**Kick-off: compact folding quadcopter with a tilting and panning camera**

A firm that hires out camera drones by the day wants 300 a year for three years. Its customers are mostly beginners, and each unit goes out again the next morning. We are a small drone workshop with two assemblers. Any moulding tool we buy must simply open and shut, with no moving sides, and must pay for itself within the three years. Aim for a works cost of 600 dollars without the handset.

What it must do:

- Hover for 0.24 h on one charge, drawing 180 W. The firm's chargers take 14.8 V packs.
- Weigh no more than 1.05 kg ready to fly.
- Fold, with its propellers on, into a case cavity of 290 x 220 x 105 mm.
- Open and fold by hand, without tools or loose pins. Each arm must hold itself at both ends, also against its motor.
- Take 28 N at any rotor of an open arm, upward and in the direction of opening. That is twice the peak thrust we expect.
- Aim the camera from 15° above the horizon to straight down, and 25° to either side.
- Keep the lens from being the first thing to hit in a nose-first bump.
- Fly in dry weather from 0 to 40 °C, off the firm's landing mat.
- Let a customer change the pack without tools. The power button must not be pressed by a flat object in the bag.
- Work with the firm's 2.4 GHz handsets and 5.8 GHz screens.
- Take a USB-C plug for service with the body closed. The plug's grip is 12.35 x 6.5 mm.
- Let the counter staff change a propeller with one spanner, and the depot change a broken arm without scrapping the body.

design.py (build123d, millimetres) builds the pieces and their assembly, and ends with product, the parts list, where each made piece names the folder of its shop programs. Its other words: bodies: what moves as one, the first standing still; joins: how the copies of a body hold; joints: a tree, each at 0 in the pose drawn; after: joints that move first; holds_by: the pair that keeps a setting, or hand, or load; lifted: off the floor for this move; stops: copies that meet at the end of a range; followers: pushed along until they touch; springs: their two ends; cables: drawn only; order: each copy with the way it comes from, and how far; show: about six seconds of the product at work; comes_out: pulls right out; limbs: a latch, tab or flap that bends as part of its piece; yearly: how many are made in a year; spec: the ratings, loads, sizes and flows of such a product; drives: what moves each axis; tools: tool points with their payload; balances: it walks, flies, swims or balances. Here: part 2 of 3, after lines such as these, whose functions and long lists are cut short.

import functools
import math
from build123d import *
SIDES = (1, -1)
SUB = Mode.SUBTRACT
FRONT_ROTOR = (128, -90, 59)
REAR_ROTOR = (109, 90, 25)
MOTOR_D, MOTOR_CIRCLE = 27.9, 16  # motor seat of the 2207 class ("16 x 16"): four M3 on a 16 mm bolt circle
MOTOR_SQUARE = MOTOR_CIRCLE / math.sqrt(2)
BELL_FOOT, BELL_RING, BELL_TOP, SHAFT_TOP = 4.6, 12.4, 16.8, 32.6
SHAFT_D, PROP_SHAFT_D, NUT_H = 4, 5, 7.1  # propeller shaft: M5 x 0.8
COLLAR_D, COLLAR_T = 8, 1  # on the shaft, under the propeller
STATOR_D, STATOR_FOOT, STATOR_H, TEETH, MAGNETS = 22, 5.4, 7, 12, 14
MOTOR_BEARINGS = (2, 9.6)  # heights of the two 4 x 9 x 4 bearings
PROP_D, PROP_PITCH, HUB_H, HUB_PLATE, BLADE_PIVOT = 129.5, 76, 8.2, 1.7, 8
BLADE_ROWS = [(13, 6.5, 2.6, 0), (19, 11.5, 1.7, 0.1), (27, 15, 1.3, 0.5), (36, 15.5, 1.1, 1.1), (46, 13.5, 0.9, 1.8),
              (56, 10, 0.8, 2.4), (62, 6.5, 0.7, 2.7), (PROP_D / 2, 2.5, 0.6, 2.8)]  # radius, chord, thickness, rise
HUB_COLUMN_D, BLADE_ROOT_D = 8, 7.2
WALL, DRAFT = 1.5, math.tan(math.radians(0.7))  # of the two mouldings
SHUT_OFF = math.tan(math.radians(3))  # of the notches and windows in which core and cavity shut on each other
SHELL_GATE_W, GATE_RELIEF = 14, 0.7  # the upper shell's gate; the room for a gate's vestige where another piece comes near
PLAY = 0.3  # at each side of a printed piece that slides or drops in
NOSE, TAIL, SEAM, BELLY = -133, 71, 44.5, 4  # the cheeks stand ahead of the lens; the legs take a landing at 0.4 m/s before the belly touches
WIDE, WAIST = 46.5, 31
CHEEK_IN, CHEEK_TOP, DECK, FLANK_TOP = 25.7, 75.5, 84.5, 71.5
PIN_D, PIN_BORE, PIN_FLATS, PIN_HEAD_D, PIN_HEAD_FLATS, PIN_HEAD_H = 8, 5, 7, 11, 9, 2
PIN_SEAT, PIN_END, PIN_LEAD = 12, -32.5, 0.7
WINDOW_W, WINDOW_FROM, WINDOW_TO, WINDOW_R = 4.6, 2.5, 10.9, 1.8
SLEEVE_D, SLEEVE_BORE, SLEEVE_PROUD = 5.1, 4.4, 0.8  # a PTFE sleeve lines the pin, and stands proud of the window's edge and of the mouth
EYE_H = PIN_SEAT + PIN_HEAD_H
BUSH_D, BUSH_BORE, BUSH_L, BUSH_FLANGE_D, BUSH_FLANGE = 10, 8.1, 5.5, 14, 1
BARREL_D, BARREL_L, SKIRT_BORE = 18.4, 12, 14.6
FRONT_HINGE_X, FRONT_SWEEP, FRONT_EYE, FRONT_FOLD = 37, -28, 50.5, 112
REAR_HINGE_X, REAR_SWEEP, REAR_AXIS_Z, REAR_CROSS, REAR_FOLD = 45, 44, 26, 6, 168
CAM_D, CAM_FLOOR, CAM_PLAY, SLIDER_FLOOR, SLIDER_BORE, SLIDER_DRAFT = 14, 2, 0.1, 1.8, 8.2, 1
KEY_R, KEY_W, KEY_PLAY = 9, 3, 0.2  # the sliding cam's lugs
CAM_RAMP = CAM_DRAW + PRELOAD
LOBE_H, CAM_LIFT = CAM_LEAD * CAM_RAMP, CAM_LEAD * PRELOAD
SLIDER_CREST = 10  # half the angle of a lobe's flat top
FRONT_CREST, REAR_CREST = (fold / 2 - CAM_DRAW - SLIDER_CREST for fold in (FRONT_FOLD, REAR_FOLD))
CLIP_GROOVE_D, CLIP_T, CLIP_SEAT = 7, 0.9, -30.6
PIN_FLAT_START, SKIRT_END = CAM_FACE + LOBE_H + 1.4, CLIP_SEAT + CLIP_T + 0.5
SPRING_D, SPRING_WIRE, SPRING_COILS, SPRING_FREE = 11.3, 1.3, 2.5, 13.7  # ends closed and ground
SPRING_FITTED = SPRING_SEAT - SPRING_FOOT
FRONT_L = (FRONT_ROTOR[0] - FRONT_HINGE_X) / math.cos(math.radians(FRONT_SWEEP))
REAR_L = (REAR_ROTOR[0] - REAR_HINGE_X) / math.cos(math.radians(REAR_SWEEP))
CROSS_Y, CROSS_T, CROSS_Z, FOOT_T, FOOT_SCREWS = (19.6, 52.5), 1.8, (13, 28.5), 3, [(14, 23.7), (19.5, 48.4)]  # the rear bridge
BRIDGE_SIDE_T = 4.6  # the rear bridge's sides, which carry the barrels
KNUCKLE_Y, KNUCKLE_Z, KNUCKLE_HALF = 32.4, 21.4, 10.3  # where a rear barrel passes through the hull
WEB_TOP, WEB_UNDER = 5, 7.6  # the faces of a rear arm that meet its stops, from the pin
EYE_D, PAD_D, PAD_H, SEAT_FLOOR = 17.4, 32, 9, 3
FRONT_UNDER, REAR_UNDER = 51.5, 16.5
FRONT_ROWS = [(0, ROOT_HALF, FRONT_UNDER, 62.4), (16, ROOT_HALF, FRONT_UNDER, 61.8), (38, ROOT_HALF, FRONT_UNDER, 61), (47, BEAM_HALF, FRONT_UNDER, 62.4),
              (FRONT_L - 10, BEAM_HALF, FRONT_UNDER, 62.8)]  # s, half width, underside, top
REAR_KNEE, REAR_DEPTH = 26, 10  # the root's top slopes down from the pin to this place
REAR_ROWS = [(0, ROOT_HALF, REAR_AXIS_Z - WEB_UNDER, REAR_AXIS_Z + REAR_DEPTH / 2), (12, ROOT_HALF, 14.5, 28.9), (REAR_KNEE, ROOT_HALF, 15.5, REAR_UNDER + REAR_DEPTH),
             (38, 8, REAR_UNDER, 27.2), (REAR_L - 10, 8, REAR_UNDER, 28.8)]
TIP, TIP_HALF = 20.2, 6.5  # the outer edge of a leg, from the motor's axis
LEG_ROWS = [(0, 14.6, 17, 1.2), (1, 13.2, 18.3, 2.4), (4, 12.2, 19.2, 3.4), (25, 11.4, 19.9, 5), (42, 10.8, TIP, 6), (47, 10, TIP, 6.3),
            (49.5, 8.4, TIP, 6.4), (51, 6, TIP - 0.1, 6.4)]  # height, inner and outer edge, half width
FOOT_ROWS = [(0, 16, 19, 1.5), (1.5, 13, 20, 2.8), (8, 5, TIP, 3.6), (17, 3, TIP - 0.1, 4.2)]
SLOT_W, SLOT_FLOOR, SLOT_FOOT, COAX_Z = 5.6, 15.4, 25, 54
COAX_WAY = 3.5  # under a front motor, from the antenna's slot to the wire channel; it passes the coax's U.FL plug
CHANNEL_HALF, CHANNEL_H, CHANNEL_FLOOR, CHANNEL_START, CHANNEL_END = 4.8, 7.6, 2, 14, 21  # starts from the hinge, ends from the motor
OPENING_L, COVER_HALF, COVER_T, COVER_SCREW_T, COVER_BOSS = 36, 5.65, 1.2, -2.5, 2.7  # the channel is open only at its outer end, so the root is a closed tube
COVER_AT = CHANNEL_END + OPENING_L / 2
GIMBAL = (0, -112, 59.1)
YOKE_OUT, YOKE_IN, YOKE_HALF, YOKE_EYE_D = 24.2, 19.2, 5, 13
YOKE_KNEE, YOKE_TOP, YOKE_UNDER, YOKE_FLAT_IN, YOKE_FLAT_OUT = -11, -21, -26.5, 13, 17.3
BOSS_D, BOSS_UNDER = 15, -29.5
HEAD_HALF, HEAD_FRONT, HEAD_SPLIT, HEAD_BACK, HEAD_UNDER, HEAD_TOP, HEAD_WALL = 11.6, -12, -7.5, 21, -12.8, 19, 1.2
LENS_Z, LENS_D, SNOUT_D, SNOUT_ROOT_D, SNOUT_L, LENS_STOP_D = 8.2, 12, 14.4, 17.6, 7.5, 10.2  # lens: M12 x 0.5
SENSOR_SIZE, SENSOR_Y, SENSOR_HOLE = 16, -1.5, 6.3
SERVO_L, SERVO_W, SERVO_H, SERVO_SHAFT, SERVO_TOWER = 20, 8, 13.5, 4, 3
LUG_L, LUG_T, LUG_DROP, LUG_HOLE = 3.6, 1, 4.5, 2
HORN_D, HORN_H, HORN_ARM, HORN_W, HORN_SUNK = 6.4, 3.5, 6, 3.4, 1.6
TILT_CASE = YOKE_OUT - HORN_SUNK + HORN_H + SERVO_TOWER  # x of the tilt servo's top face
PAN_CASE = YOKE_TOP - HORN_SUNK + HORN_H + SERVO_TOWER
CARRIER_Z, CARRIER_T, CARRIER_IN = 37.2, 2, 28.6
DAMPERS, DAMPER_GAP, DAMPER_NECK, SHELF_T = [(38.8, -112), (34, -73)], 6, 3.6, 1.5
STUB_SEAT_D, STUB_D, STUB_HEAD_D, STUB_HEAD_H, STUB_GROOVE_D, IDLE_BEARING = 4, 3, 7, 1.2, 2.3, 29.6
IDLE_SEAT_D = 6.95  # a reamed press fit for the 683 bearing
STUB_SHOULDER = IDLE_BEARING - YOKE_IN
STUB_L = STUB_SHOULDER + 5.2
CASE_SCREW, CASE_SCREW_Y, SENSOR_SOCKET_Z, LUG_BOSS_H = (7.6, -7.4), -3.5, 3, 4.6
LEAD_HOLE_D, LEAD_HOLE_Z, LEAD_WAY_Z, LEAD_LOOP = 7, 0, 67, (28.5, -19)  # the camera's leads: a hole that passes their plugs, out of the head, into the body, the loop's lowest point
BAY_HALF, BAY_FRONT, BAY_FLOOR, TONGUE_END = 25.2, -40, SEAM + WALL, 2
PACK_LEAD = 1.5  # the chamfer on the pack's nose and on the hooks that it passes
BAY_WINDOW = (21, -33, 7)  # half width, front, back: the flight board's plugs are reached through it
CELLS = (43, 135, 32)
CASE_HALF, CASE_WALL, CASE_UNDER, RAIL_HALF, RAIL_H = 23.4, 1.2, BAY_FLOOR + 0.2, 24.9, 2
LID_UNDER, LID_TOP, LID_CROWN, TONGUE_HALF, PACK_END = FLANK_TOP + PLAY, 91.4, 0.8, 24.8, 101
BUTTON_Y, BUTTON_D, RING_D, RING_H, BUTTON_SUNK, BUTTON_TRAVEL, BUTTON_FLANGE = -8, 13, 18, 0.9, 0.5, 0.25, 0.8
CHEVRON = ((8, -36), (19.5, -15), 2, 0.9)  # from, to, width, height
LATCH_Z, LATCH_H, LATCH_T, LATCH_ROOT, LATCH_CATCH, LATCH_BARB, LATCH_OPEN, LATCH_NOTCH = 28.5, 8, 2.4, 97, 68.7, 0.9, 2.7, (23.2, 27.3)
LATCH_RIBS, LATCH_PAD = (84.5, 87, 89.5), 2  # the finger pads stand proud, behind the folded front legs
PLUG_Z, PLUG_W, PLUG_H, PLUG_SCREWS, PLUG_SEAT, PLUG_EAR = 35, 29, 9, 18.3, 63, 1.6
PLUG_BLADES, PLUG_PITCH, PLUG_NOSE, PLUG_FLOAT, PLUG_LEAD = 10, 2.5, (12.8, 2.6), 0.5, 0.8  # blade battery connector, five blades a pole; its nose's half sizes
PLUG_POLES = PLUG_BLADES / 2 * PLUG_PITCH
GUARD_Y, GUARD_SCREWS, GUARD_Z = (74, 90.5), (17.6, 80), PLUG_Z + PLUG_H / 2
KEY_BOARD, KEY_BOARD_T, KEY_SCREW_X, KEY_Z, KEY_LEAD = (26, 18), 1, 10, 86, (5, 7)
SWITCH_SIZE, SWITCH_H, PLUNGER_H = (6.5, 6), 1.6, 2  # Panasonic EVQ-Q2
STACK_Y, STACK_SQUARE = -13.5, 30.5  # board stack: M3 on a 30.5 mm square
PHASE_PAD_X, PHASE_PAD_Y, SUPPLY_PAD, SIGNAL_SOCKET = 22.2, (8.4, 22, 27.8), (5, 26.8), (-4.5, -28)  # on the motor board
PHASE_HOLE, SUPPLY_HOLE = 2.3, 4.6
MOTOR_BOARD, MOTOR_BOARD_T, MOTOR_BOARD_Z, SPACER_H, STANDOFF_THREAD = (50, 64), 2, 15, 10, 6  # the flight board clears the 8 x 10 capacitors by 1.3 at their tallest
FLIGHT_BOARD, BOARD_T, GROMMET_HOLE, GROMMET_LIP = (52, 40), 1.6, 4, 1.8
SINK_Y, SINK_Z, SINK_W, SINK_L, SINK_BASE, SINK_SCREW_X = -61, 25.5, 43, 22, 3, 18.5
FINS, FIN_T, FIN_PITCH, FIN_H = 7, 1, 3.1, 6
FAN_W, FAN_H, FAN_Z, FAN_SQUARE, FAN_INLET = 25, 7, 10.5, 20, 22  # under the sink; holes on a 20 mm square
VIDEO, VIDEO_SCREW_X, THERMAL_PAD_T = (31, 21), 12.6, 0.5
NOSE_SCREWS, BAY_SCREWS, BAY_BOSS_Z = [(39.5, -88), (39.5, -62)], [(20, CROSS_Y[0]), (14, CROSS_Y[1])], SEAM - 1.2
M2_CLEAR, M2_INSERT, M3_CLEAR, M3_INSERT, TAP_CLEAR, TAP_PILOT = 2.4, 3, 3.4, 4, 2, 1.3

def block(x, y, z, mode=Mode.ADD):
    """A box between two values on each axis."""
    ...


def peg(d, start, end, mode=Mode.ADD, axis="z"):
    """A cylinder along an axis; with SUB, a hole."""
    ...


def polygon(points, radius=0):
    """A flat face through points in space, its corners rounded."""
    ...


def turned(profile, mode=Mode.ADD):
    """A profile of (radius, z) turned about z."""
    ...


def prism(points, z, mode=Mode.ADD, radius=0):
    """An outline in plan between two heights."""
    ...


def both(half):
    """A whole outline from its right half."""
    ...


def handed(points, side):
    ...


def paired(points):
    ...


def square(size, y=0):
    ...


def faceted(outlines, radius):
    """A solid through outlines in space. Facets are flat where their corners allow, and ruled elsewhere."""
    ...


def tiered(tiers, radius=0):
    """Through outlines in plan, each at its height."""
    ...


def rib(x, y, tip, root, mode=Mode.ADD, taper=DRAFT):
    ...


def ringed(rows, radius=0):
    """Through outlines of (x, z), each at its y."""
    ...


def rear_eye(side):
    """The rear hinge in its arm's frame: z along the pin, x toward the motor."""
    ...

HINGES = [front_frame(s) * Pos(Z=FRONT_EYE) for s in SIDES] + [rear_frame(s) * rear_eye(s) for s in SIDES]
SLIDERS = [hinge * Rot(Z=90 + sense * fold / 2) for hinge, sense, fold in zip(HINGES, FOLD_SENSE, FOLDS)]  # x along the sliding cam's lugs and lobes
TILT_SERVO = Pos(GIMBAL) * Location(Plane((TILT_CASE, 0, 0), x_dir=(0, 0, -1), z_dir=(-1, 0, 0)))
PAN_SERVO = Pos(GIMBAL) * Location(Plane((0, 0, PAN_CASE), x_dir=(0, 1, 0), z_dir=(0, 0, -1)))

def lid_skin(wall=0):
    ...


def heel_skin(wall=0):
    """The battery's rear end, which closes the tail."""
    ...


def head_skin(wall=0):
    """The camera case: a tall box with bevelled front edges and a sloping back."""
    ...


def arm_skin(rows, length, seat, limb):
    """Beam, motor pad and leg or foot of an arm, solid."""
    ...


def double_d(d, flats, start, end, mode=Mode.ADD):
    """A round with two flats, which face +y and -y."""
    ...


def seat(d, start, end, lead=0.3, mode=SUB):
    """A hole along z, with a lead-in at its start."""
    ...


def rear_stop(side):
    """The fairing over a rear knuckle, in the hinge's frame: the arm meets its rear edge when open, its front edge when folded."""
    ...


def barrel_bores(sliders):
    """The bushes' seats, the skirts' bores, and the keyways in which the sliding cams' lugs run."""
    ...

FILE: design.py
def make_rear_bridge():
    """Both rear barrels with their fairings and stops, on a frame that also carries the battery's plug. The hull's walls stand in its slots."""
    (front, back), (low, high), inside = CROSS_Y, CROSS_Z, WAIST - WALL - 0.8
    cradle = PLUG_SEAT - GROMMET_LIP
    with BuildPart() as fairings:
        add([hinge * rear_stop(side) for side, hinge in zip(SIDES, HINGES[2:])])
        block((-WAIST - 0.1, WAIST + 0.1), (0, TAIL), (0, DECK), SUB)
    with BuildPart() as bridge:
        for y in CROSS_Y:
            with BuildSketch(Plane.XZ.offset(-y)):
                Polygon(*both([(inside - 4, low), (inside, low + 6.5), (inside, high + 5), (inside - 5, high + 5), (inside - 10, high)]), align=None)
            extrude(amount=CROSS_T / 2, both=True)
        for side in SIDES:
            with BuildSketch(Plane.XZ.offset(-back)):
                section = [(inside - BRIDGE_SIDE_T, low), (inside - 4, low), (inside, low + 6.5), (inside, high + 5), (inside - CROSS_T, high + 5), (inside - BRIDGE_SIDE_T, high + 1)]
                Polygon(*handed(section, side)[::side], align=None)
            extrude(amount=back - front)
            with BuildSketch(Plane.YZ.offset(side * (inside - 0.5))), Locations((KNUCKLE_Y, 0)):  # fills the hull's notch
                Polygon(*both([(KNUCKLE_HALF - 0.2 + (z - KNUCKLE_Z) * SHUT_OFF, z) for z in (KNUCKLE_Z, SEAM - 0.1)]), align=None)
            extrude(amount=WAIST + 0.6 - inside, dir=(side, 0, 0))
            for (x, y), edge in zip(FOOT_SCREWS, CROSS_Y):
                block((side * (x - 4), side * (inside - 4)), (edge, y + math.copysign(3.4, y - edge)), (low, low + FOOT_T))
            block((side * (PLUG_SCREWS - 3.2), side * (PLUG_SCREWS + 3.2)), (back, cradle), (high - 3, PLUG_Z + 3.2))  # the plug's cradle
        with Locations(*paired(BAY_SCREWS)):
            turned([(0, high - 4), (CROSS_T / 2 - 0.1, high - 4), (3, high - 1), (3, BAY_BOSS_Z), (0, BAY_BOSS_Z)])
            seat(M2_INSERT, BAY_BOSS_Z, BAY_BOSS_Z - 5.5)
        with Locations(*HINGES[2:]):
            peg(BARREL_D, SKIRT_END, -BUSH_FLANGE)
        add(fairings.part)
        barrel_bores(SLIDERS[2:])
        with Locations(*paired(FOOT_SCREWS)):
            peg(M3_CLEAR, low, low + FOOT_T, SUB)
        with Locations(*[Pos(side * PLUG_SCREWS, cradle, PLUG_Z) * Rot(X=-90) for side in SIDES]):
            seat(2.3, 0, back - cradle)
    return bridge.part


def make_heat_sink():
    with BuildPart() as sink:
        with BuildSketch(Plane.XZ):
            Rectangle(SINK_W, SINK_BASE, align=(Align.CENTER, Align.MIN))
            with GridLocations(FIN_PITCH, 0, FINS, 1):
                Rectangle(FIN_T, FIN_H, align=(Align.CENTER, Align.MAX))
        extrude(amount=SINK_L / 2, both=True)
        with Locations(*paired([(SINK_SCREW_X, 0)])):
            peg(M2_CLEAR, 0, SINK_BASE, SUB)
        with Locations(*paired([(VIDEO_SCREW_X, 0)])):
            peg(2, 0, SINK_BASE, SUB)  # M2
    return sink.part


# ---------------------------------------------------------------- Arms
def arm_features(start, length, under, seat_z):
    """Cuts the motor seat and the wire channel into the arm being built, and leaves the boss for its cover."""
    with Locations((length, 0)):
        with Locations(*square(MOTOR_SQUARE)):
            peg(M3_CLEAR, seat_z - SEAT_FLOOR, seat_z, SUB)
            peg(6.2, seat_z - 20, seat_z - SEAT_FLOOR, SUB)
        peg(6.8, seat_z - PAD_H, seat_z, SUB)  # under the shaft's end screw
        block((-CHANNEL_END - 9, -14), (-3.1, 3.1), (under + 3, seat_z + 2.2), SUB)  # the phase wires' way in
    prism(oblong(start, length - CHANNEL_END, CHANNEL_HALF), (under + CHANNEL_FLOOR, under + CHANNEL_H), SUB, 1.5)
    with Locations((length - COVER_AT, 0)):
        prism(oblong(-OPENING_L / 2, OPENING_L / 2, CHANNEL_HALF), (under, under + CHANNEL_FLOOR), SUB, 1.5)
        prism(cover_plan(PLAY), (under - 2, under + COVER_T), SUB, 2.1)
        with Locations((0, COVER_SCREW_T)):
            peg(2 * COVER_BOSS, under + 2.8, under + CHANNEL_H + 0.5)
            seat(TAP_PILOT, under + 2.8, under + CHANNEL_H, 0.2)


def oblong(start, end, half):
    return [(start, -half), (end, -half), (end, half), (start, half)]


def cover_plan(play=0):
    return oblong(-OPENING_L / 2 - 1 - play, OPENING_L / 2 + 1 + play, COVER_HALF + play)


def eye_features():
    """The pin's seat, and the pocket that keys its head."""
    peg(PIN_D, -1, EYE_H, SUB)
    seat(PIN_D, PIN_SEAT, 0)
    double_d(PIN_HEAD_D + 0.2, PIN_HEAD_FLATS + 0.1, PIN_SEAT, EYE_H + 6, SUB)


@functools.cache
def make_front_arm_right():
    with BuildPart() as arm:
        add(arm_skin(FRONT_ROWS, FRONT_L, FRONT_ROTOR[2], LEG_ROWS))
        with Locations((0, 0, FRONT_EYE)):
            turned([(0, 0), (EYE_D / 2 - 0.5, 0), (EYE_D / 2, 0.5), (EYE_D / 2, EYE_H - 0.8), (EYE_D / 2 - 0.8, EYE_H), (0, EYE_H)])
            eye_features()
        arm_features(CHANNEL_START, FRONT_L, FRONT_UNDER, FRONT_ROTOR[2])
        prism([(0, -2.3), (16, -2.3), (16, CHANNEL_HALF - 0.2), (7, 2.3), (0, 2.3)], (FRONT_EYE + 4, FRONT_EYE + 9.4), SUB)  # from the channel to the pin's window
        with Locations((FRONT_L, 0)):
            block((SLOT_FLOOR, TIP + 1), (-SLOT_W / 2, SLOT_W / 2), (SLOT_FOOT, FRONT_ROTOR[2] + 1), SUB)  # antenna slot
            block((10, SLOT_FLOOR), (-COAX_WAY / 2, COAX_WAY / 2), (COAX_Z - 3.5, COAX_Z + COAX_WAY / 2), SUB)
        with Locations((FRONT_L, 0, COAX_Z)):
            peg(COAX_WAY, -CHANNEL_END - 1, 11, SUB, "x")
    return arm.part


def make_front_arm_left():
    return mirror(make_front_arm_right(), Plane.XZ)


def rear_middle(s):
    """The height of the middle of a rear arm's root."""
    return REAR_AXIS_Z + (REAR_UNDER + REAR_DEPTH / 2 - REAR_AXIS_Z) * min(s / REAR_KNEE, 1)


@functools.cache
def make_rear_arm_right():
    web = [(0, 0.4, 6, -WEB_UNDER, WEB_TOP), (15.5, 0.4, 12, -WEB_UNDER, WEB_TOP), (26, 13, 22, -10, -4)]  # from the pin; along it; across it
    passage = [(0, 2.3), (7, 2.3), (16, CHANNEL_HALF - 0.2), (REAR_KNEE + 2, CHANNEL_HALF - 0.2)]
    with BuildPart() as arm:
        add(arm_skin(REAR_ROWS, REAR_L, REAR_ROTOR[2], FOOT_ROWS))
        with Locations(rear_eye(1)):
            block((-14, 21), (-WEB_UNDER, -20), (-1, EYE_H / 2 + 0.5), SUB)  # room for the fairing when folded
            turned([(0, 0), (EYE_D / 2 - 0.5, 0), (EYE_D / 2, 0.5), (EYE_D / 2, EYE_H - 1.5), (EYE_D / 2 - 1.5, EYE_H), (0, EYE_H)])
            add(faceted([[(x, y0, z0), (x, y1, z0), (x, y1, z1), (x, y0, z1)] for x, z0, z1, y0, y1 in web], 0))  # meets the stops
            block((-14, 14), (-14, 14), (-5, 0), SUB)
            eye_features()
        arm_features(REAR_KNEE, REAR_L, REAR_UNDER, REAR_ROTOR[2])
        add(faceted([[(s, t, rear_middle(s) + z) for t, z in ((-2.3, -2.3), (edge, -2.3), (edge, 2.3), (-2.3, 2.3))] for s, edge in passage], 0), mode=SUB)  # from the channel to the pin's window
    return arm.part


def make_rear_arm_left():
    return mirror(make_rear_arm_right(), Plane.XZ)


def make_wire_cover():
    """Fits every arm; on the left it is turned end for end."""
    with BuildPart() as cover:
        prism(cover_plan(), (0, COVER_T), radius=2)
        with Locations((0, COVER_SCREW_T)):
            peg(2 * COVER_BOSS, 0.5, 2.8)
            peg(3.4, 0, 1.5, SUB)
            peg(TAP_CLEAR, 0, 3, SUB)
        block((-OPENING_L, OPENING_L), (PLAY - CHANNEL_HALF, -10), (COVER_T, 5), SUB)
    return cover.part


# ---------------------------------------------------------------- Hinge
PIN_SEAT_D, BUSH_SEAT_D = PIN_D + 0.08, BUSH_D + 0.08  # press fits in reamed nylon
PIN_BORE_END, PIN_MOUTH = WINDOW_TO - 0.1, 0.3
PIN_PROFILE = [(PIN_D / 2 - PIN_LEAD, PIN_END), (PIN_D / 2, PIN_END + PIN_LEAD), (PIN_D / 2, CLIP_SEAT), (CLIP_GROOVE_D / 2, CLIP_SEAT), (CLIP_GROOVE_D / 2, CLIP_SEAT + CLIP_T + 0.05),
               (PIN_D / 2, CLIP_SEAT + CLIP_T + 0.05), (PIN_D / 2, 0.4), (PIN_SEAT_D / 2, 0.9), (PIN_SEAT_D / 2, PIN_SEAT), (PIN_HEAD_D / 2, PIN_SEAT),
               (PIN_HEAD_D / 2, EYE_H - 0.3), (PIN_HEAD_D / 2 - 0.3, EYE_H)]


def make_hinge_pin():
    """Hollow, so that the arm's wires run along the fold's axis."""
    with BuildPart() as pin:
        turned([(PIN_BORE / 2, PIN_END + PIN_MOUTH), (PIN_BORE / 2 + PIN_MOUTH, PIN_END), *PIN_PROFILE, (0, EYE_H), (0, PIN_BORE_END + 0.9), (PIN_BORE / 2, PIN_BORE_END)])
        for side in SIDES:
            block((-8, 8), (side * PIN_FLATS / 2, side * 8), (PIN_END, PIN_FLAT_START), SUB)
            block((-8, 8), (side * PIN_HEAD_FLATS / 2, side * 8), (PIN_SEAT, EYE_H), SUB)
        with BuildSketch(Plane.YZ):
            with Locations((0, (WINDOW_FROM + WINDOW_TO) / 2)):
                RectangleRounded(WINDOW_W, WINDOW_TO - WINDOW_FROM, WINDOW_R)
        extrude(amount=PIN_D, mode=SUB)
    return pin.part


def bush_profile(flange_d, flange):
    """The flange lies above z = 0, the pressed sleeve below."""
    bore, sleeve = BUSH_BORE / 2, BUSH_SEAT_D / 2
    return [(bore, -BUSH_L), (sleeve - 0.3, -BUSH_L), (sleeve, 0.5 - BUSH_L), (sleeve, 0), (flange_d / 2, 0), (flange_d / 2, flange), (bore + 0.3, flange), (bore, flange - 0.3)]


def make_hinge_bush():
    with BuildPart() as bush:
        turned(bush_profile(BUSH_FLANGE_D, BUSH_FLANGE))
    return bush.part


def lobes(crest, turn=0):
    """Two lobes on z = 0, with flat tops and helical flanks; they are trimmed to the cam afterwards."""
    def level(rise):
        half = crest + CAM_RAMP * (1 - rise)
        corners = [(2, -half), (12, -half), (17, 0), (12, half), (2, half)]
        return Wire.make_polygon([(r * math.cos(math.radians(a)), r * math.sin(math.radians(a)), rise * LOBE_H) for r, a in corners])

    with Locations(Rot(Z=turn), Rot(Z=turn + 180)):
        add(Solid.make_loft([level(k / 6) for k in range(7)]))


def turning_cam(crest):
    """Keyed on the pin's flats and backed by its clip; it doesn't slide. Left and right arms take the same one."""
    with BuildPart() as cam:
        peg(CAM_D + 2, -CAM_FLOOR, 0)
        lobes(crest, 90)
        peg(CAM_D, -CAM_FLOOR - 1, LOBE_H + 1, Mode.INTERSECT)
        double_d(PIN_D + 2 * CAM_PLAY, PIN_FLATS + CAM_PLAY, -CAM_FLOOR - 1, LOBE_H + 1, SUB)
    return cam.part


def make_front_cam():
    return turning_cam(FRONT_CREST)


def make_rear_cam():
    return turning_cam(REAR_CREST)


def make_sliding_cam():
    """Slides on the pin, pressed by the spring; its lugs keep it from turning in the barrel."""
    low, high = -SLIDER_FLOOR, LOBE_H + 1
    taper = (high - low) * math.tan(math.radians(SLIDER_DRAFT))
    with BuildPart() as cam:
        peg(CAM_D + 2, low, 0)
        lobes(SLIDER_CREST)
        turned([(SLIDER_BORE / 2, low), (CAM_D / 2, low), (CAM_D / 2 - taper, high), (SLIDER_BORE / 2 + taper, high)], Mode.INTERSECT)
        with PolarLocations(0, 2):
            prism(oblong(CAM_D / 2 - 1, KEY_R, KEY_W / 2), (low, 0), radius=0.4)
        rib((-KEY_R, KEY_R), (CAM_D / 2 - GATE_RELIEF, CAM_D), low, high, SUB)  # the gate's flat
    return cam.part


def make_wire_sleeve():
    """Bought; its outer end is flared, so that the wires bend over a round lip."""
    bore, outside, top, end = SLEEVE_BORE / 2, SLEEVE_D / 2, WINDOW_FROM + SLEEVE_PROUD, PIN_END - SLEEVE_PROUD
    with BuildPart() as sleeve:
        turned([(bore, top), (bore, PIN_END + 0.2), (bore + 0.25, PIN_END - 0.4), (outside + 0.45, end), (outside + 0.6, end + 0.25), (outside + 0.2, PIN_END - 0.2), (outside, PIN_END + PIN_MOUTH), (outside, top)])
    return sleeve.part


def make_hinge_spring():
    with BuildPart() as spring:
        peg(SPRING_D, 0, SPRING_FITTED)
        peg(SPRING_D - 2 * SPRING_WIRE, 0, SPRING_FITTED, SUB)
    return spring.part


# ---------------------------------------------------------------- Gimbal
def horn(play=0, mode=Mode.ADD):
    """The end of a servo's horn, in the servo's frame."""
    z = (SERVO_TOWER + HORN_H - HORN_SUNK, SERVO_TOWER + HORN_H)
    peg(HORN_D + 2 * play, *z, mode)
    prism([(0, -HORN_W / 2 - play), (HORN_ARM + play, -HORN_W / 2 - play), (HORN_ARM + play, HORN_W / 2 + play), (0, HORN_W / 2 + play)], z, mode, 1.2)


LUG_HOLES = [(-SERVO_SHAFT - LUG_HOLE, 0), (SERVO_L - SERVO_SHAFT + LUG_HOLE, 0)]
IN_GIMBAL = Pos(GIMBAL).inverse()


def make_gimbal_carrier():
    front, top = GIMBAL[1] - 6, CARRIER_Z + CARRIER_T
    inner = [(CARRIER_IN, front), (CARRIER_IN, -83.5), (16.7, -72.8)]
    with BuildPart() as carrier:
        prism(both([(31, -66.5), (38.5, -69), (38.5, -77), (34.4, -80), (34.4, -104), (42.4, -108), (42.4, front + 2), (40.4, front), *inner]), (CARRIER_Z, top))
        prism(both([(17.3, -71.3), (CARRIER_IN + 1.5, -82.8), (CARRIER_IN + 1.5, front), *inner]), (top, top + 4))  # stiffening rib
        block((CARRIER_IN, TILT_CASE + LUG_DROP), (front, front + 12), (top, GIMBAL[2] + 8.6))
        block((-CARRIER_IN, -IDLE_BEARING - 3.2), (front, front + 12), (top, GIMBAL[2]))
        with Locations(GIMBAL):
            peg(12, -CARRIER_IN, -IDLE_BEARING - 3.2, axis="x")
            with Locations(Rot(Y=-90)):
                seat(IDLE_SEAT_D, IDLE_BEARING + 3.2, IDLE_BEARING, 0.2)
                peg(6, 0, IDLE_BEARING, SUB)
        with Locations(TILT_SERVO):
            block((-SERVO_SHAFT - PLAY, SERVO_L - SERVO_SHAFT + PLAY), (-SERVO_W / 2 - PLAY, SERVO_W / 2 + PLAY), (-6, 2), SUB)
            with Locations(*LUG_HOLES):
                seat(TAP_PILOT, -LUG_DROP, 1, 0.2)
        with Locations(*paired(DAMPERS)):
            peg(DAMPER_NECK, CARRIER_Z, top, SUB)
    return carrier.part


def make_yoke():
    with BuildPart() as yoke:
        with BuildSketch(Plane.XZ) as outline:
            Polygon(*both([(YOKE_FLAT_OUT, YOKE_UNDER), (YOKE_OUT, YOKE_KNEE - 1.5), (YOKE_OUT, 0), (YOKE_IN, 0), (YOKE_IN, YOKE_KNEE), (YOKE_FLAT_IN, YOKE_TOP)]), align=None)
            fillet(outline.vertices().filter_by(lambda v: v.Y < -1), 2)
        extrude(amount=YOKE_HALF, both=True)
        chamfer(yoke.edges().filter_by(lambda e: abs(e.center().Y) > YOKE_HALF - 0.01 and e.center().Z < -0.1), 0.5)
        for side in SIDES:
            peg(YOKE_EYE_D, side * YOKE_IN, side * YOKE_OUT, axis="x")
        turned([(0, BOSS_UNDER), (BOSS_D / 2 - 0.7, BOSS_UNDER), (BOSS_D / 2, BOSS_UNDER + 0.7), (BOSS_D / 2, YOKE_TOP - 0.4), (BOSS_D / 2 - 0.4, YOKE_TOP), (0, YOKE_TOP)])
        with Locations(IN_GIMBAL * TILT_SERVO, IN_GIMBAL * PAN_SERVO):
            horn(0.05, SUB)
            peg(2.2, SERVO_TOWER, SERVO_TOWER + 14, SUB)
        peg(4.6, BOSS_UNDER, YOKE_TOP - HORN_SUNK - 4, SUB)
        with Locations(Rot(Y=-90)):
            seat(STUB_SEAT_D, YOKE_IN, YOKE_OUT)
    return yoke.part


STUB_PROFILE = [(STUB_HEAD_D / 2 - 0.5, -STUB_HEAD_H), (STUB_HEAD_D / 2, 0.5 - STUB_HEAD_H), (STUB_HEAD_D / 2, 0), (STUB_SEAT_D / 2 + 0.03, 0), (STUB_SEAT_D / 2 + 0.03, YOKE_OUT - YOKE_IN),
                (STUB_SEAT_D / 2 - 0.05, YOKE_OUT - YOKE_IN + 0.5), (STUB_SEAT_D / 2 - 0.05, STUB_SHOULDER), (STUB_D / 2, STUB_SHOULDER), (STUB_D / 2, STUB_SHOULDER + 3),
                (STUB_GROOVE_D / 2, STUB_SHOULDER + 3), (STUB_GROOVE_D / 2, STUB_SHOULDER + 3.65), (STUB_D / 2, STUB_SHOULDER + 3.65), (STUB_D / 2, STUB_L - 0.3), (STUB_D / 2 - 0.3, STUB_L)]


def make_idle_stub():
    with BuildPart() as stub:
        turned([(0, -STUB_HEAD_H), *STUB_PROFILE, (0, STUB_L)])
    return stub.part


SENSOR_SCREWS = [(side * SENSOR_HOLE, 0, LENS_Z + side * SENSOR_HOLE) for side in SIDES]
CASE_SCREWS = paired([(CASE_SCREW[0], 0, CASE_SCREW[1])])
LUG_SEAT = PAN_CASE + LUG_DROP + LUG_T


def make_camera_front():
    inside = HEAD_FRONT + HEAD_WALL / 2
    with BuildPart() as lip:
        add(head_skin(HEAD_WALL + 0.2))
        add(head_skin(HEAD_WALL + 1), mode=SUB)
        block((-6, 6), (HEAD_SPLIT - 1.5, HEAD_SPLIT + 1.8), (0, HEAD_TOP), Mode.INTERSECT)
    with BuildPart() as cap:
        add(head_skin())
        add(head_skin(HEAD_WALL), mode=SUB)
        block((-15, 15), (HEAD_SPLIT, HEAD_BACK + 1), (-20, 25), SUB)
        add(lip.part)
        block((-6, 6), (HEAD_SPLIT - 1.5, HEAD_SPLIT), (HEAD_TOP - HEAD_WALL - 0.5, HEAD_TOP - 0.5))
        with Locations(Pos(0, HEAD_FRONT, LENS_Z) * Rot(X=90)):
            turned([(0, -1), (SNOUT_ROOT_D / 2, -1), (SNOUT_ROOT_D / 2, 0.8), (SNOUT_D / 2 + 0.3, 4), (SNOUT_D / 2, SNOUT_L - 0.5), (SNOUT_D / 2 - 0.5, SNOUT_L), (0, SNOUT_L)])
        # A boss for the pan servo's front lug, and posts for the sensor board and the case screws
        block((-SERVO_W / 2, SERVO_W / 2), (inside, -SERVO_SHAFT - PLAY), (LUG_SEAT, LUG_SEAT + LUG_BOSS_H))
        block((-SERVO_W / 2 - PLAY, SERVO_W / 2 + PLAY), (-SERVO_SHAFT - LUG_L - PLAY, 0), (HEAD_UNDER - 1, LUG_SEAT), SUB)
        with Locations((0, LUG_HOLES[0][0])):
            seat(TAP_PILOT, LUG_SEAT, LUG_SEAT + LUG_BOSS_H, 0.2)
        with Locations(*SENSOR_SCREWS):
            peg(3.8, inside, SENSOR_Y, axis="y")
            peg(TAP_PILOT, SENSOR_Y - 5, SENSOR_Y, SUB, "y")
        with Locations(*CASE_SCREWS):
            peg(4.2, inside, CASE_SCREW_Y - 1.3, axis="y")
            peg(TAP_PILOT, CASE_SCREW_Y - 6, CASE_SCREW_Y, SUB, "y")
        with Locations(Pos(0, HEAD_FRONT, LENS_Z) * Rot(X=90)):
            turned([(0, -4), (LENS_D / 2 + 0.25, -4), (LENS_D / 2 + 0.25, SNOUT_L - 1.2), (LENS_STOP_D / 2, SNOUT_L - 1.2), (LENS_STOP_D / 2 + 0.5, SNOUT_L), (0, SNOUT_L)], SUB)
    return cap.part


def make_camera_back():
    with BuildPart() as room:
        add(head_skin(HEAD_WALL))
        with Locations(*CASE_SCREWS):
            peg(5.8, CASE_SCREW_Y - 1.3, HEAD_BACK, SUB, "y")
        block((-HEAD_HALF, HEAD_HALF), (SERVO_L - SERVO_SHAFT + PLAY, HEAD_BACK), (LUG_SEAT, LUG_SEAT + LUG_BOSS_H), SUB)  # boss for the servo's rear lug
        with Locations((0, 0, LEAD_HOLE_Z)):
            peg(LEAD_HOLE_D + 4, HEAD_BACK - WALL, HEAD_BACK, SUB, "y")  # seat for the grommet
    with BuildPart() as case:
        add(head_skin())
        add(room.part, mode=SUB)
        block((-15, 15), (HEAD_FRONT - 1, HEAD_SPLIT), (-20, 25), SUB)
        block((-SERVO_W / 2 - PLAY, SERVO_W / 2 + PLAY), (HEAD_FRONT, HEAD_BACK - HEAD_WALL), (HEAD_UNDER - 1, LUG_SEAT), SUB)
        with Locations((0, LUG_HOLES[1][0])):
            seat(TAP_PILOT, LUG_SEAT, LUG_SEAT + LUG_BOSS_H, 0.2)
        with Locations(*CASE_SCREWS):
            peg(3.6, CASE_SCREW_Y, HEAD_BACK + 1, SUB, "y")
            peg(TAP_CLEAR, HEAD_SPLIT, HEAD_BACK, SUB, "y")
        with Locations((0, 0, LEAD_HOLE_Z)):
            peg(LEAD_HOLE_D, HEAD_BACK - 3, HEAD_BACK + 1, SUB, "y")
    return case.part


# ---------------------------------------------------------------- Battery
def latch_plan(side, z):
    """A latch at this height; its barb follows the slanted edge of the hull's notch."""
    edge = LATCH_NOTCH[1] + (z - LATCH_Z) * SHUT_OFF
    inner, outer, barb = LATCH_NOTCH[1] - 2.25, edge - 0.15, edge + LATCH_BARB
    return handed([(WAIST, LATCH_ROOT + 1), (WAIST - LATCH_T, LATCH_ROOT + 1), (WAIST - LATCH_T, 80), (inner, 74), (inner, LATCH_CATCH - 4), (outer - 0.4, LATCH_CATCH - 4),
                   (barb, LATCH_CATCH - 1), (barb, LATCH_CATCH), (outer, LATCH_CATCH), (outer, TAIL + 0.6), (WAIST, TAIL + 0.6)], side)

def make_battery_case():
    front, inner = BAY_FRONT + PLAY, CASE_HALF - CASE_WALL
    gate, relief = SHELL_GATE_W / 2 + 1, TAIL + PLAY + GATE_RELIEF
    rails = [(front + PACK_LEAD, CASE_HALF - 0.2, RAIL_H / 2), (front + 7, RAIL_HALF, RAIL_H), (TAIL + 1, RAIL_HALF, RAIL_H)]  # y, half width, height
    with BuildPart() as room:
        add(heel_skin(CASE_WALL))
        with Locations(*paired([GUARD_SCREWS])):
            peg(4.4, 0, GUARD_Z, SUB)
            block((-0.6, 0.6), (TAIL - GUARD_SCREWS[1], 6), (0, GUARD_Z - 0.3), SUB)  # webs that take the plug's push and pull
        block((-gate - CASE_WALL, gate + CASE_WALL), (TAIL, relief + CASE_WALL), (SEAM - CASE_WALL, CASE_UNDER + CASE_WALL), SUB)
    with BuildPart() as case:
        add(heel_skin())
        prism(both([(CASE_HALF - PACK_LEAD, front), (CASE_HALF, front + PACK_LEAD), (CASE_HALF, TAIL + 1)]), (CASE_UNDER, LID_UNDER))
        block((-CASE_HALF, CASE_HALF), (front + CASE_WALL + PACK_LEAD + 0.2, TAIL - 1), (LID_UNDER, LID_UNDER + 3.2))  # lap for the cover
        add(ringed([(y, both([(half - PLAY, CASE_UNDER), (half, CASE_UNDER + PLAY), (half, CASE_UNDER + height)])) for y, half, height in rails]))
        add(Solid.extrude(polygon([(-CASE_HALF, front, CASE_UNDER), (-CASE_HALF, front + PACK_LEAD, CASE_UNDER), (-CASE_HALF, front, CASE_UNDER + 0.8)]), (2 * CASE_HALF, 0, 0)), mode=SUB)
        block((-15, 15), (BAY_FRONT, front), (CASE_UNDER + 1, CASE_UNDER + 3.5))  # stop pad
        for side in SIDES:  # runners, ramped at the front
            ramp = [(front + 2, CASE_UNDER), (front + 2 + PACK_LEAD, BAY_FLOOR + 0.05), (TAIL, BAY_FLOOR + 0.05), (TAIL, CASE_UNDER)]
            add(Solid.extrude(polygon([(side * (BAY_WINDOW[0] + PLAY), y, z) for y, z in ramp]), (side * (CASE_HALF - BAY_WINDOW[0] - 2 * PLAY), 0, 0)))
        add(room.part, mode=SUB)
        prism(both([(inner - 0.7, front + CASE_WALL), (inner, front + CASE_WALL + 0.7), (inner, TAIL + 3)]), (CASE_UNDER + CASE_WALL, DECK), SUB)
        block((-PLUG_W / 2 - 0.2, PLUG_W / 2 + 0.2), (TAIL, TAIL + 3), (PLUG_Z - PLUG_H / 2 - 0.2, GUARD_Z + 0.2), SUB)
        block((-gate, gate), (TAIL, relief), (SEAM, CASE_UNDER), SUB)  # clears the upper shell's gate
        with Locations(*paired([GUARD_SCREWS])):
            seat(TAP_PILOT, GUARD_Z, GUARD_Z - 5, 0.2)
        for side in SIDES:
            block((side * LATCH_NOTCH[0], side * (WAIST + 1)), (TAIL, LATCH_ROOT), (LATCH_Z - 0.8, LATCH_Z + LATCH_H + 0.8), SUB)
            add(tiered([(z, latch_plan(side, z)[::side]) for z in (LATCH_Z, LATCH_Z + LATCH_H)]))
            block((side * (WAIST - LATCH_T - 1.3), side * (WAIST - 1.1)), (LATCH_ROOT, LATCH_ROOT + 2.9), (LATCH_Z - 1, LATCH_Z + 2 * LATCH_H))  # rib at its root
            first, last, pad = LATCH_RIBS[0] - 1, LATCH_RIBS[-1] + 1, WAIST + LATCH_PAD - 0.5
            prism(handed([(WAIST - 1, first - 1), (pad, first), (pad, last), (WAIST - 1, last + 1)], side), (LATCH_Z, LATCH_Z + LATCH_H))
            with Locations(*[(side * (pad - 0.2), y) for y in LATCH_RIBS]):
                peg(1.4, LATCH_Z + 0.5, LATCH_Z + LATCH_H - 0.5)  # finger ribs
    return case.part


def make_top_cover():
    (x0, y0), (x1, y1), width, height = CHEVRON
    with BuildPart() as room:
        add(lid_skin(CASE_WALL))
        with Locations(*paired([(KEY_SCREW_X, BUTTON_Y)])):
            peg(4, KEY_Z + KEY_BOARD_T, LID_TOP, SUB)
        for side in SIDES:
            block((side * (TONGUE_HALF - CASE_WALL), side * TONGUE_HALF), (TONGUE_END + 1, TAIL - 1), (0, LID_TOP), SUB)  # inner skirt
    with BuildPart() as cover:
        add(lid_skin())
        with Locations((0, BUTTON_Y)):
            turned([(RING_D / 2 - 2, LID_TOP - 0.8), (RING_D / 2, LID_TOP - 0.8), (RING_D / 2, LID_TOP + 0.3), (RING_D / 2 - 0.5, LID_TOP + RING_H), (RING_D / 2 - 1.5, LID_TOP + RING_H), (RING_D / 2 - 2, LID_TOP + 0.3)])
        for side in SIDES:  # the V-shaped relief
            run = Vector(side * (x1 - x0), y1 - y0, -0.55)
            with Locations(Location(Plane((side * x0, y0, LID_TOP + height - width / 2), z_dir=run))):
                turned([(0, -0.8), (width / 4, -0.8), (width / 2, 0), (width / 2, run.length), (width / 4, run.length + 0.8), (0, run.length + 0.8)])
        add(room.part, mode=SUB)
        with Locations((0, BUTTON_Y)):
            peg(BUTTON_D + 2 * PLAY, KEY_Z, LID_TOP + 2, SUB)
        with Locations(*paired([(KEY_SCREW_X, BUTTON_Y)])):
            seat(TAP_PILOT, KEY_Z + KEY_BOARD_T, KEY_Z + KEY_BOARD_T + 3.5, 0.2)
    return cover.part


def make_button():
    """A cap on the switch's plunger, sunk in the cover's ring. Its flange stands clear of the cover, so that the cover can't hold the switch pressed."""
    under, top = KEY_Z + KEY_BOARD_T + PLUNGER_H, LID_TOP + RING_H - BUTTON_SUNK
    with BuildPart() as button:
        turned([(0, under), (BUTTON_D / 2 + 1, under), (BUTTON_D / 2 + 1, under + BUTTON_FLANGE), (BUTTON_D / 2, under + BUTTON_FLANGE),
                (BUTTON_D / 2, top - 0.5), (BUTTON_D / 2 - 1, top), (0, top)])
    return button.part


# ---------------------------------------------------------------- Bare boards
def bare_board(size, thickness, *drillings):
    with BuildPart() as board:
        with BuildSketch():
            RectangleRounded(*size, 2)
            for holes, d in drillings:
                with Locations(*holes):
                    Circle(d / 2, mode=SUB)
        extrude(amount=thickness)
    return board.part


def make_motor_board():
    return bare_board(MOTOR_BOARD, MOTOR_BOARD_T, (square(STACK_SQUARE), 3.2), (paired([SUPPLY_PAD]), SUPPLY_HOLE),
                      (paired([(PHASE_PAD_X, end * y) for y in PHASE_PAD_Y for end in SIDES]), PHASE_HOLE))


def make_flight_board():
    return bare_board(FLIGHT_BOARD, BOARD_T, (square(STACK_SQUARE), GROMMET_HOLE))


def make_key_board():
    return bare_board(KEY_BOARD, KEY_BOARD_T, (paired([(KEY_SCREW_X, 0)]), TAP_CLEAR))


# ---------------------------------------------------------------- Motors and propellers (bought)
def make_motor_base():
    with BuildPart() as base:
        turned([(4.5, 0), (12.9, 0), (MOTOR_D / 2, 1.2), (MOTOR_D / 2, BELL_FOOT - 0.4), (12.6, BELL_FOOT - 0.4), (12.6, 3.2), (6.4, 3.2), (6.4, STATOR_FOOT), (5.5, STATOR_FOOT),
                (5.5, MOTOR_BEARINGS[1] + 4), (4.5, MOTOR_BEARINGS[1] + 4), (4.5, MOTOR_BEARINGS[1]), (3.8, MOTOR_BEARINGS[1]), (3.8, MOTOR_BEARINGS[0] + 4),
                (4.5, MOTOR_BEARINGS[0] + 4)])
        with PolarLocations(0, 4):
            block((8, 15), (-4, 4), (-1, 2.2), SUB)  # air inlets; the wires leave by one of them
        with Locations(*square(MOTOR_SQUARE)):
            peg(3, 0, 3.2, SUB)
        block((-14.8, -13), (-3.5, 3.5), (2.2, BELL_FOOT - 0.4))  # wire guard
    return base.part


def make_motor_stator():
    with BuildPart() as stator:
        with BuildSketch(Plane.XY.offset(STATOR_FOOT)):
            Circle(STATOR_D / 2)
            Circle(STATOR_D / 2 - 0.7, mode=SUB)
            with PolarLocations(STATOR_D / 2, TEETH, 180 / TEETH):
                Rectangle(3, 1.3, mode=SUB)
            with PolarLocations(8.4, TEETH):
                Rectangle(4.4, 1.4)
            Circle(6.6)
            Circle(5.5, mode=SUB)
        extrude(amount=STATOR_H)
    return stator.part


def make_motor_winding():
    low, high = STATOR_FOOT, STATOR_FOOT + STATOR_H
    with BuildPart() as winding:
        with PolarLocations(0, TEETH):
            prism([(6.7, -1.55), (10, -2.2), (10, 2.2), (6.7, 1.55)], (low - 1.4, high + 1.4))
        turned([(6.6, low - 1.3), (7.6, low - 1.3), (7.6, low - 0.3), (6.6, low - 0.3)])  # links from coil to coil
        with PolarLocations(0, TEETH):
            block((6, 11), (-0.7, 0.7), (low, high), SUB)
    return winding.part


def make_motor_bearing():
    with BuildPart() as bearing:
        turned([(SHAFT_D / 2 + 0.02, 0), (2.8, 0), (2.8, 0.3), (3.8, 0.3), (3.8, 0), (4.5, 0), (4.5, 4), (3.8, 4), (3.8, 3.7), (2.8, 3.7), (2.8, 4), (SHAFT_D / 2 + 0.02, 4)])
    return bearing.part


def make_motor_bell():
    with BuildPart() as bell:
        turned([(13, BELL_FOOT), (MOTOR_D / 2, BELL_FOOT), (MOTOR_D / 2, BELL_RING + 2), (11.8, BELL_TOP), (COLLAR_D / 2, BELL_TOP), (COLLAR_D / 2, BELL_TOP - COLLAR_T),
                (SHAFT_D / 2, BELL_TOP - COLLAR_T), (SHAFT_D / 2, MOTOR_BEARINGS[1] + 4), (2.8, MOTOR_BEARINGS[1] + 4), (4.5, 15), (11, 15), (13, BELL_RING + 1)])
        with PolarLocations(0, 8, 12):
            prism([(7, -1.7), (15, -4.2), (15, 4.2), (7, 1.7)], (BELL_RING + 0.5, BELL_TOP + 1), SUB, 0.8)  # cooling windows
    return bell.part


def make_motor_magnets():
    with BuildPart() as magnets:
        with BuildSketch(Plane.XY.offset(STATOR_FOOT)):
            Circle(13)
            Circle(STATOR_D / 2 + 0.25, mode=SUB)
            with PolarLocations(11.7, MAGNETS):
                Rectangle(2, 0.9, mode=SUB)
        extrude(amount=STATOR_H)
    return magnets.part


def make_motor_shaft():
    with BuildPart() as shaft:
        turned([(0, 0.4), (2.2, 0.4), (2.8, 1.2), (2.8, MOTOR_BEARINGS[0] - 0.05), (SHAFT_D / 2, MOTOR_BEARINGS[0] - 0.05), (SHAFT_D / 2, BELL_TOP - COLLAR_T),
                (COLLAR_D / 2, BELL_TOP - COLLAR_T), (COLLAR_D / 2, BELL_TOP), (PROP_SHAFT_D / 2, BELL_TOP), (PROP_SHAFT_D / 2, SHAFT_TOP - 0.5), (2, SHAFT_TOP), (0, SHAFT_TOP)])  # with its end screw
    return shaft.part


def make_propeller_hub():
    with BuildPart() as hub:
        with BuildSketch() as plate:
            Circle(6.4)
            SlotCenterToCenter(2 * BLADE_PIVOT, 7.6)
            fillet(plate.vertices().filter_by(lambda v: abs(v.X) < 6 and abs(v.Y) > 1), 3)
        extrude(amount=HUB_H)
        block((-15, 15), (-8, 8), (HUB_PLATE, HUB_H - HUB_PLATE), SUB)
        peg(HUB_COLUMN_D, 0, HUB_H)
        with Locations(*paired([(BLADE_PIVOT, 0)])):
            peg(2.5, 0, HUB_H)
        peg(PROP_SHAFT_D + 0.05, 0, HUB_H, SUB)
    return hub.part


def make_blade(spin=1):
    """Along x from the motor's axis; it leads toward +y if it turns anticlockwise."""
    def aerofoil(radius, chord, thick, rise):
        pitch = min(math.degrees(math.atan(PROP_PITCH / (2 * math.pi * radius))), 2.4 * radius - 14)
        place = Pos(radius, 0, HUB_H / 2 + rise) * Rot(X=spin * pitch)
        nose, tail = (0, spin * chord / 2, 0), (0, -spin * chord / 2, 0)
        back = [nose, (0, spin * chord * 0.36, thick * 0.55), (0, spin * chord * 0.1, thick * 0.8), (0, -spin * chord / 2, 0.25)]
        face = [tail, (0, spin * chord * 0.1, -thick * 0.2), (0, spin * chord * 0.4, -thick * 0.25), nose]
        return Wire([Edge.make_spline(back), Edge.make_line(back[-1], tail), Edge.make_spline(face)]).moved(place)

    root = (HUB_PLATE + 0.05, HUB_H - HUB_PLATE - 0.05)
    with BuildPart() as blade:
        add(Solid.make_loft([aerofoil(*row) for row in BLADE_ROWS]))
        with BuildSketch(Plane.XY.offset(root[0])):
            with Locations((BLADE_PIVOT, 0)):
                Circle(BLADE_ROOT_D / 2)
                Rectangle(5.6, BLADE_ROOT_D, align=(Align.MIN, Align.CENTER))
                Circle(1.3, mode=SUB)
        extrude(amount=root[1] - root[0])
    return blade.part


def make_propeller_nut():
    """DIN 6926 flanged lock nut, M5."""
    with BuildPart() as nut:
        with BuildSketch():
            RegularPolygon(4, 6, major_radius=False)
        extrude(amount=5.6)
        turned([(0, 0), (4.6, 0), (4.6, 5), (3.9, 5.6), (0, 5.6)], Mode.INTERSECT)
        turned([(0, 0), (5.9, 0), (5.9, 0.8), (3.8, 1.9), (3.8, NUT_H - 0.6), (3.2, NUT_H), (0, NUT_H)])
        peg(PROP_SHAFT_D, 0, NUT_H, SUB)
    return nut.part


# ---------------------------------------------------------------- Other bought units
def make_servo_case():
    """The output points along +z from the top face at z = 0; the case runs toward +x."""
    with BuildPart() as case:
        prism([(-SERVO_SHAFT, -SERVO_W / 2), (SERVO_L - SERVO_SHAFT, -SERVO_W / 2), (SERVO_L - SERVO_SHAFT, SERVO_W / 2), (-SERVO_SHAFT, SERVO_W / 2)], (-SERVO_H, 0), radius=0.5)
        block((-SERVO_SHAFT - LUG_L, SERVO_L - SERVO_SHAFT + LUG_L), (-3.4, 3.4), (-LUG_DROP - LUG_T, -LUG_DROP))
        peg(SERVO_W - 0.2, 0, SERVO_TOWER - 0.1)
        peg(4, -1, SERVO_TOWER, SUB)
        with Locations(*LUG_HOLES):
            peg(1.9, -SERVO_H, 0, SUB)
    return case.part


def make_servo_output():
    """Splined shaft with its horn."""
    with BuildPart() as output:
        peg(3.94, -1, SERVO_TOWER)
        peg(HORN_D, SERVO_TOWER, SERVO_TOWER + HORN_H)
        horn()
        peg(2, SERVO_TOWER + HORN_H - 5.5, SERVO_TOWER + HORN_H, SUB)
    return output.part


def make_camera_module():
    with BuildPart() as module:
        block((-SENSOR_SIZE / 2, SENSOR_SIZE / 2), (SENSOR_Y, SENSOR_Y + 1.2), (LENS_Z - SENSOR_SIZE / 2, LENS_Z + SENSOR_SIZE / 2))
        block((-3, 3), (SENSOR_Y, SENSOR_Y + 4), (SENSOR_SOCKET_Z - 1.5, SENSOR_SOCKET_Z + 1.5))  # socket
        with Locations((0, 0, LENS_Z)):
            peg(13.6, SENSOR_Y - 6, SENSOR_Y, axis="y")
            peg(LENS_D, SENSOR_Y - 6, SENSOR_Y - 2, SUB, "y")
        with Locations(*SENSOR_SCREWS):
            peg(TAP_CLEAR, SENSOR_Y, SENSOR_Y + 2, SUB, "y")
    return module.part


def make_lens():
    length = SENSOR_Y - 2 - HEAD_FRONT + SNOUT_L - 1.4
    with BuildPart() as lens:
        turned([(0, 0), (LENS_D / 2, 0), (LENS_D / 2, length), (4.6, length), (4, length - 0.5), (0, length - 0.5)])
        with Locations((0, 0, length - 6)):
            Sphere(6.6, arc_size1=53)
    return lens.part


def make_damper():
    neck, low, high = DAMPER_NECK / 2, -SHELF_T, DAMPER_GAP + CARRIER_T
    with BuildPart() as damper:
        with BuildSketch(Plane.XZ):
            with BuildLine():
                Polyline((2.6, 0), (neck, 0), (neck, low), (2.6, low), (1.6, low - 1.8), (0.7, low - 1.8), (0.7, high + 1.8), (1.6, high + 1.8), (2.6, high), (neck, high), (neck, DAMPER_GAP), (2.6, DAMPER_GAP))
                ThreePointArc((2.6, DAMPER_GAP), (3.6, DAMPER_GAP / 2), (2.6, 0))
            make_face()
        revolve(axis=Axis.Z)
    return damper.part


def make_grommet():
    with BuildPart() as grommet:
        turned([(1.55, -GROMMET_LIP), (3, -GROMMET_LIP), (3, 0), (GROMMET_HOLE / 2, 0), (GROMMET_HOLE / 2, BOARD_T), (3, BOARD_T), (3, BOARD_T + GROMMET_LIP), (1.55, BOARD_T + GROMMET_LIP)])
    return grommet.part


def make_lead_grommet():
    """Slit, so that it goes round the leads after their plugs have passed the hole. The wall lies between z = 0 and its thickness."""
    bore, neck, lip = 1.5, LEAD_HOLE_D / 2, LEAD_HOLE_D / 2 + 1.2
    with BuildPart() as grommet:
        turned([(bore, -WALL), (lip - 0.7, -WALL), (lip, 0), (neck, 0), (neck, WALL), (lip, WALL), (lip - 0.7, 2 * WALL), (bore, 2 * WALL)])
        block((0, lip + 1), (-0.1, 0.1), (-WALL, 2 * WALL), SUB)
    return grommet.part


def make_standoff():
    with BuildPart() as standoff:
        with BuildSketch():
            RegularPolygon(2.75, 6, major_radius=False)
        extrude(amount=SPACER_H)
        peg(3, -STANDOFF_THREAD, 0)
        peg(3, SPACER_H - STANDOFF_THREAD, SPACER_H, SUB)
    return standoff.part


def make_cells():
    with BuildPart() as cells:
        Box(*CELLS, align=(Align.CENTER, Align.CENTER, Align.MIN))
        fillet(cells.edges().filter_by(Axis.Y), 2)
    return cells.part


def across_plug(y, grown=0):
    """The outline of the battery connector's nose, for ringed()."""
    return y, both([(PLUG_NOSE[0] + grown, -PLUG_NOSE[1] - grown), (PLUG_NOSE[0] + grown, PLUG_NOSE[1] + grown)])


def make_protection_board():
    """With the blade socket under its front edge."""
    tip = TAIL - 6
    with BuildPart() as guard:
        block((-20.5, 20.5), GUARD_Y, (GUARD_Z, GUARD_Z + 1.6))
        with Locations((0, GUARD_Y[0] + 5)), GridLocations(6, 0, 4, 1):
            block((-2.5, 2.5), (-3, 3), (GUARD_Z, GUARD_Z + 2.6))  # switching transistors
        block((-PLUG_W / 2, PLUG_W / 2), (TAIL + 0.5, TAIL + 8), (PLUG_Z - PLUG_H / 2, GUARD_Z))
        with Locations((0, 0, PLUG_Z)):
            add(ringed([across_plug(tip, -PLUG_LEAD), across_plug(tip + PLUG_LEAD), across_plug(TAIL + 1)]))
            with GridLocations(PLUG_PITCH, 0, PLUG_BLADES, 1):
                block((-0.3 - PLUG_FLOAT, 0.3 + PLUG_FLOAT), (tip - 1, TAIL - 1.5), (-PLUG_H, PLUG_H), SUB)
        with Locations(*paired([GUARD_SCREWS])):
            peg(TAP_CLEAR, GUARD_Z, GUARD_Z + 2, SUB)
    return guard.part


def make_battery_plug():
    """Blade plug with a funnel. It floats on two grommets, so that the rails guide and carry the pack."""
    floor = TAIL - 6.6
    with BuildPart() as plug:
        block((-PLUG_W / 2, PLUG_W / 2), (TAIL - 11, TAIL), (-PLUG_H / 2, PLUG_H / 2))
        block((-PLUG_SCREWS - 3.3, PLUG_SCREWS + 3.3), (PLUG_SEAT, PLUG_SEAT + PLUG_EAR), (-PLUG_H / 2, PLUG_H / 2))
        add(ringed([across_plug(floor, PLUG_FLOAT), across_plug(TAIL - PLUG_LEAD, PLUG_FLOAT), across_plug(TAIL, PLUG_FLOAT + PLUG_LEAD)]), mode=SUB)
        with GridLocations(PLUG_PITCH, 0, PLUG_BLADES, 1):
            prism([(-0.3, floor), (0.3, floor), (0.3, TAIL - 2.3), (0.1, TAIL - 1.5), (-0.1, TAIL - 1.5), (-0.3, TAIL - 2.3)], (-2, 2))
        with Locations(*paired([(PLUG_POLES / 2, 0)])):
            peg(4.4, TAIL - 15, TAIL - 11, axis="y")  # solder cups
        with Locations(*paired([(PLUG_SCREWS, 0)])):
            peg(GROMMET_HOLE, PLUG_SEAT, TAIL, SUB, "y")
    return plug.part


def make_fan():
    """It blows along +z."""
    with BuildPart() as fan:
        with BuildSketch():
            RectangleRounded(FAN_W, FAN_W, 2)
            Circle(FAN_W / 2 - 0.7, mode=SUB)
            with Locations(*square(FAN_SQUARE)):
                Circle(M2_CLEAR / 2, mode=SUB)
        extrude(amount=FAN_H)
        peg(12, 0.5, FAN_H)
        with PolarLocations(0, 3):
            block((5, FAN_W / 2 - 0.4), (-0.6, 0.6), (FAN_H - 1, FAN_H))  # struts
        with Locations((0, 0, FAN_H / 2 - 0.5)), PolarLocations(8.3, 7):
            Box(6, 5, 0.5, rotation=(35, 0, 0))
    return fan.part


def module(size, can, holes=(), hole_d=2.2):
    """A small board with a shield or an aerial on it."""
    with BuildPart() as unit:
        with BuildSketch():
            RectangleRounded(*size, 1)
        extrude(amount=1.2)
        block((-can[0] / 2, can[0] / 2), (-can[1] / 2, can[1] / 2), (1, 1.2 + can[2]))
        for hole in holes:
            with Locations(hole):
                peg(hole_d, 0, 2, SUB)
    return unit.part


def slab(x, y, z):
    with BuildPart() as piece:
        block((-x / 2, x / 2), (-y / 2, y / 2), (0, z))
    return piece.part


def make_thermal_pad():
    with BuildPart() as pad:
        add(slab(*VIDEO, THERMAL_PAD_T))
        with Locations(*paired([(VIDEO_SCREW_X, 0)])):
            peg(M2_CLEAR, 0, 1, SUB)
    return pad.part


def make_switch_body():
    with BuildPart() as body:
        add(slab(*SWITCH_SIZE, SWITCH_H))
        peg(3.6, SWITCH_H - 1 - BUTTON_TRAVEL, SWITCH_H, SUB)
    return body.part


def ring(outside, bore, height, foot=0):
    with BuildPart() as piece:
        peg(outside, foot, foot + height)
        if bore:
            peg(bore, foot, foot + height, SUB)
    return piece.part


# ---------------------------------------------------------------- Standard parts
def screw(d, length, head_d, head_h, drive="cross", point=False):
    """Pan or button head; the shank points to -z."""
    tip = [(0, -length), (0.1 * d, -length), (d / 2, 0.8 * d - length)] if point else [(0, -length), (0.38 * d, -length), (d / 2, 0.12 * d - length)]
    with BuildPart() as piece:
        turned([*tip, (d / 2, 0), (head_d / 2, 0), (head_d / 2, 0.45 * head_h), (0.42 * head_d, 0.8 * head_h), (0.3 * head_d, head_h), (0, head_h)] if drive == "cross" else
               [*tip, (d / 2, 0), (head_d / 2, 0), (head_d / 2, 0.15 * head_h), (0.4 * head_d, 0.6 * head_h), (0.22 * head_d, head_h), (0, head_h)])
        with BuildSketch(Plane.XY.offset(head_h)):
            if drive == "cross":
                Rectangle(d, 0.25 * d)
                Rectangle(0.25 * d, d)
            else:
                RegularPolygon(d / 3, 6, major_radius=False)
        extrude(amount=-0.6 * head_h, mode=SUB)
    return piece.part


def countersunk(length):
    """ISO 10642, M2."""
    with BuildPart() as piece:
        turned([(0, -length), (0.8, -length), (1, 0.2 - length), (1, -1.24), (2.24, 0), (0, 0)])
        with BuildSketch():
            RegularPolygon(0.65, 6, major_radius=False)
        extrude(amount=-0.9, mode=SUB)
    return piece.part


def e_clip(groove, outside, thickness):
    with BuildPart() as clip:
        add(ring(outside, groove, thickness))
        prism([(0, -0.42 * groove), (outside, -0.6 * groove), (outside, 0.6 * groove), (0, 0.42 * groove)], (0, thickness), SUB)
    return clip.part
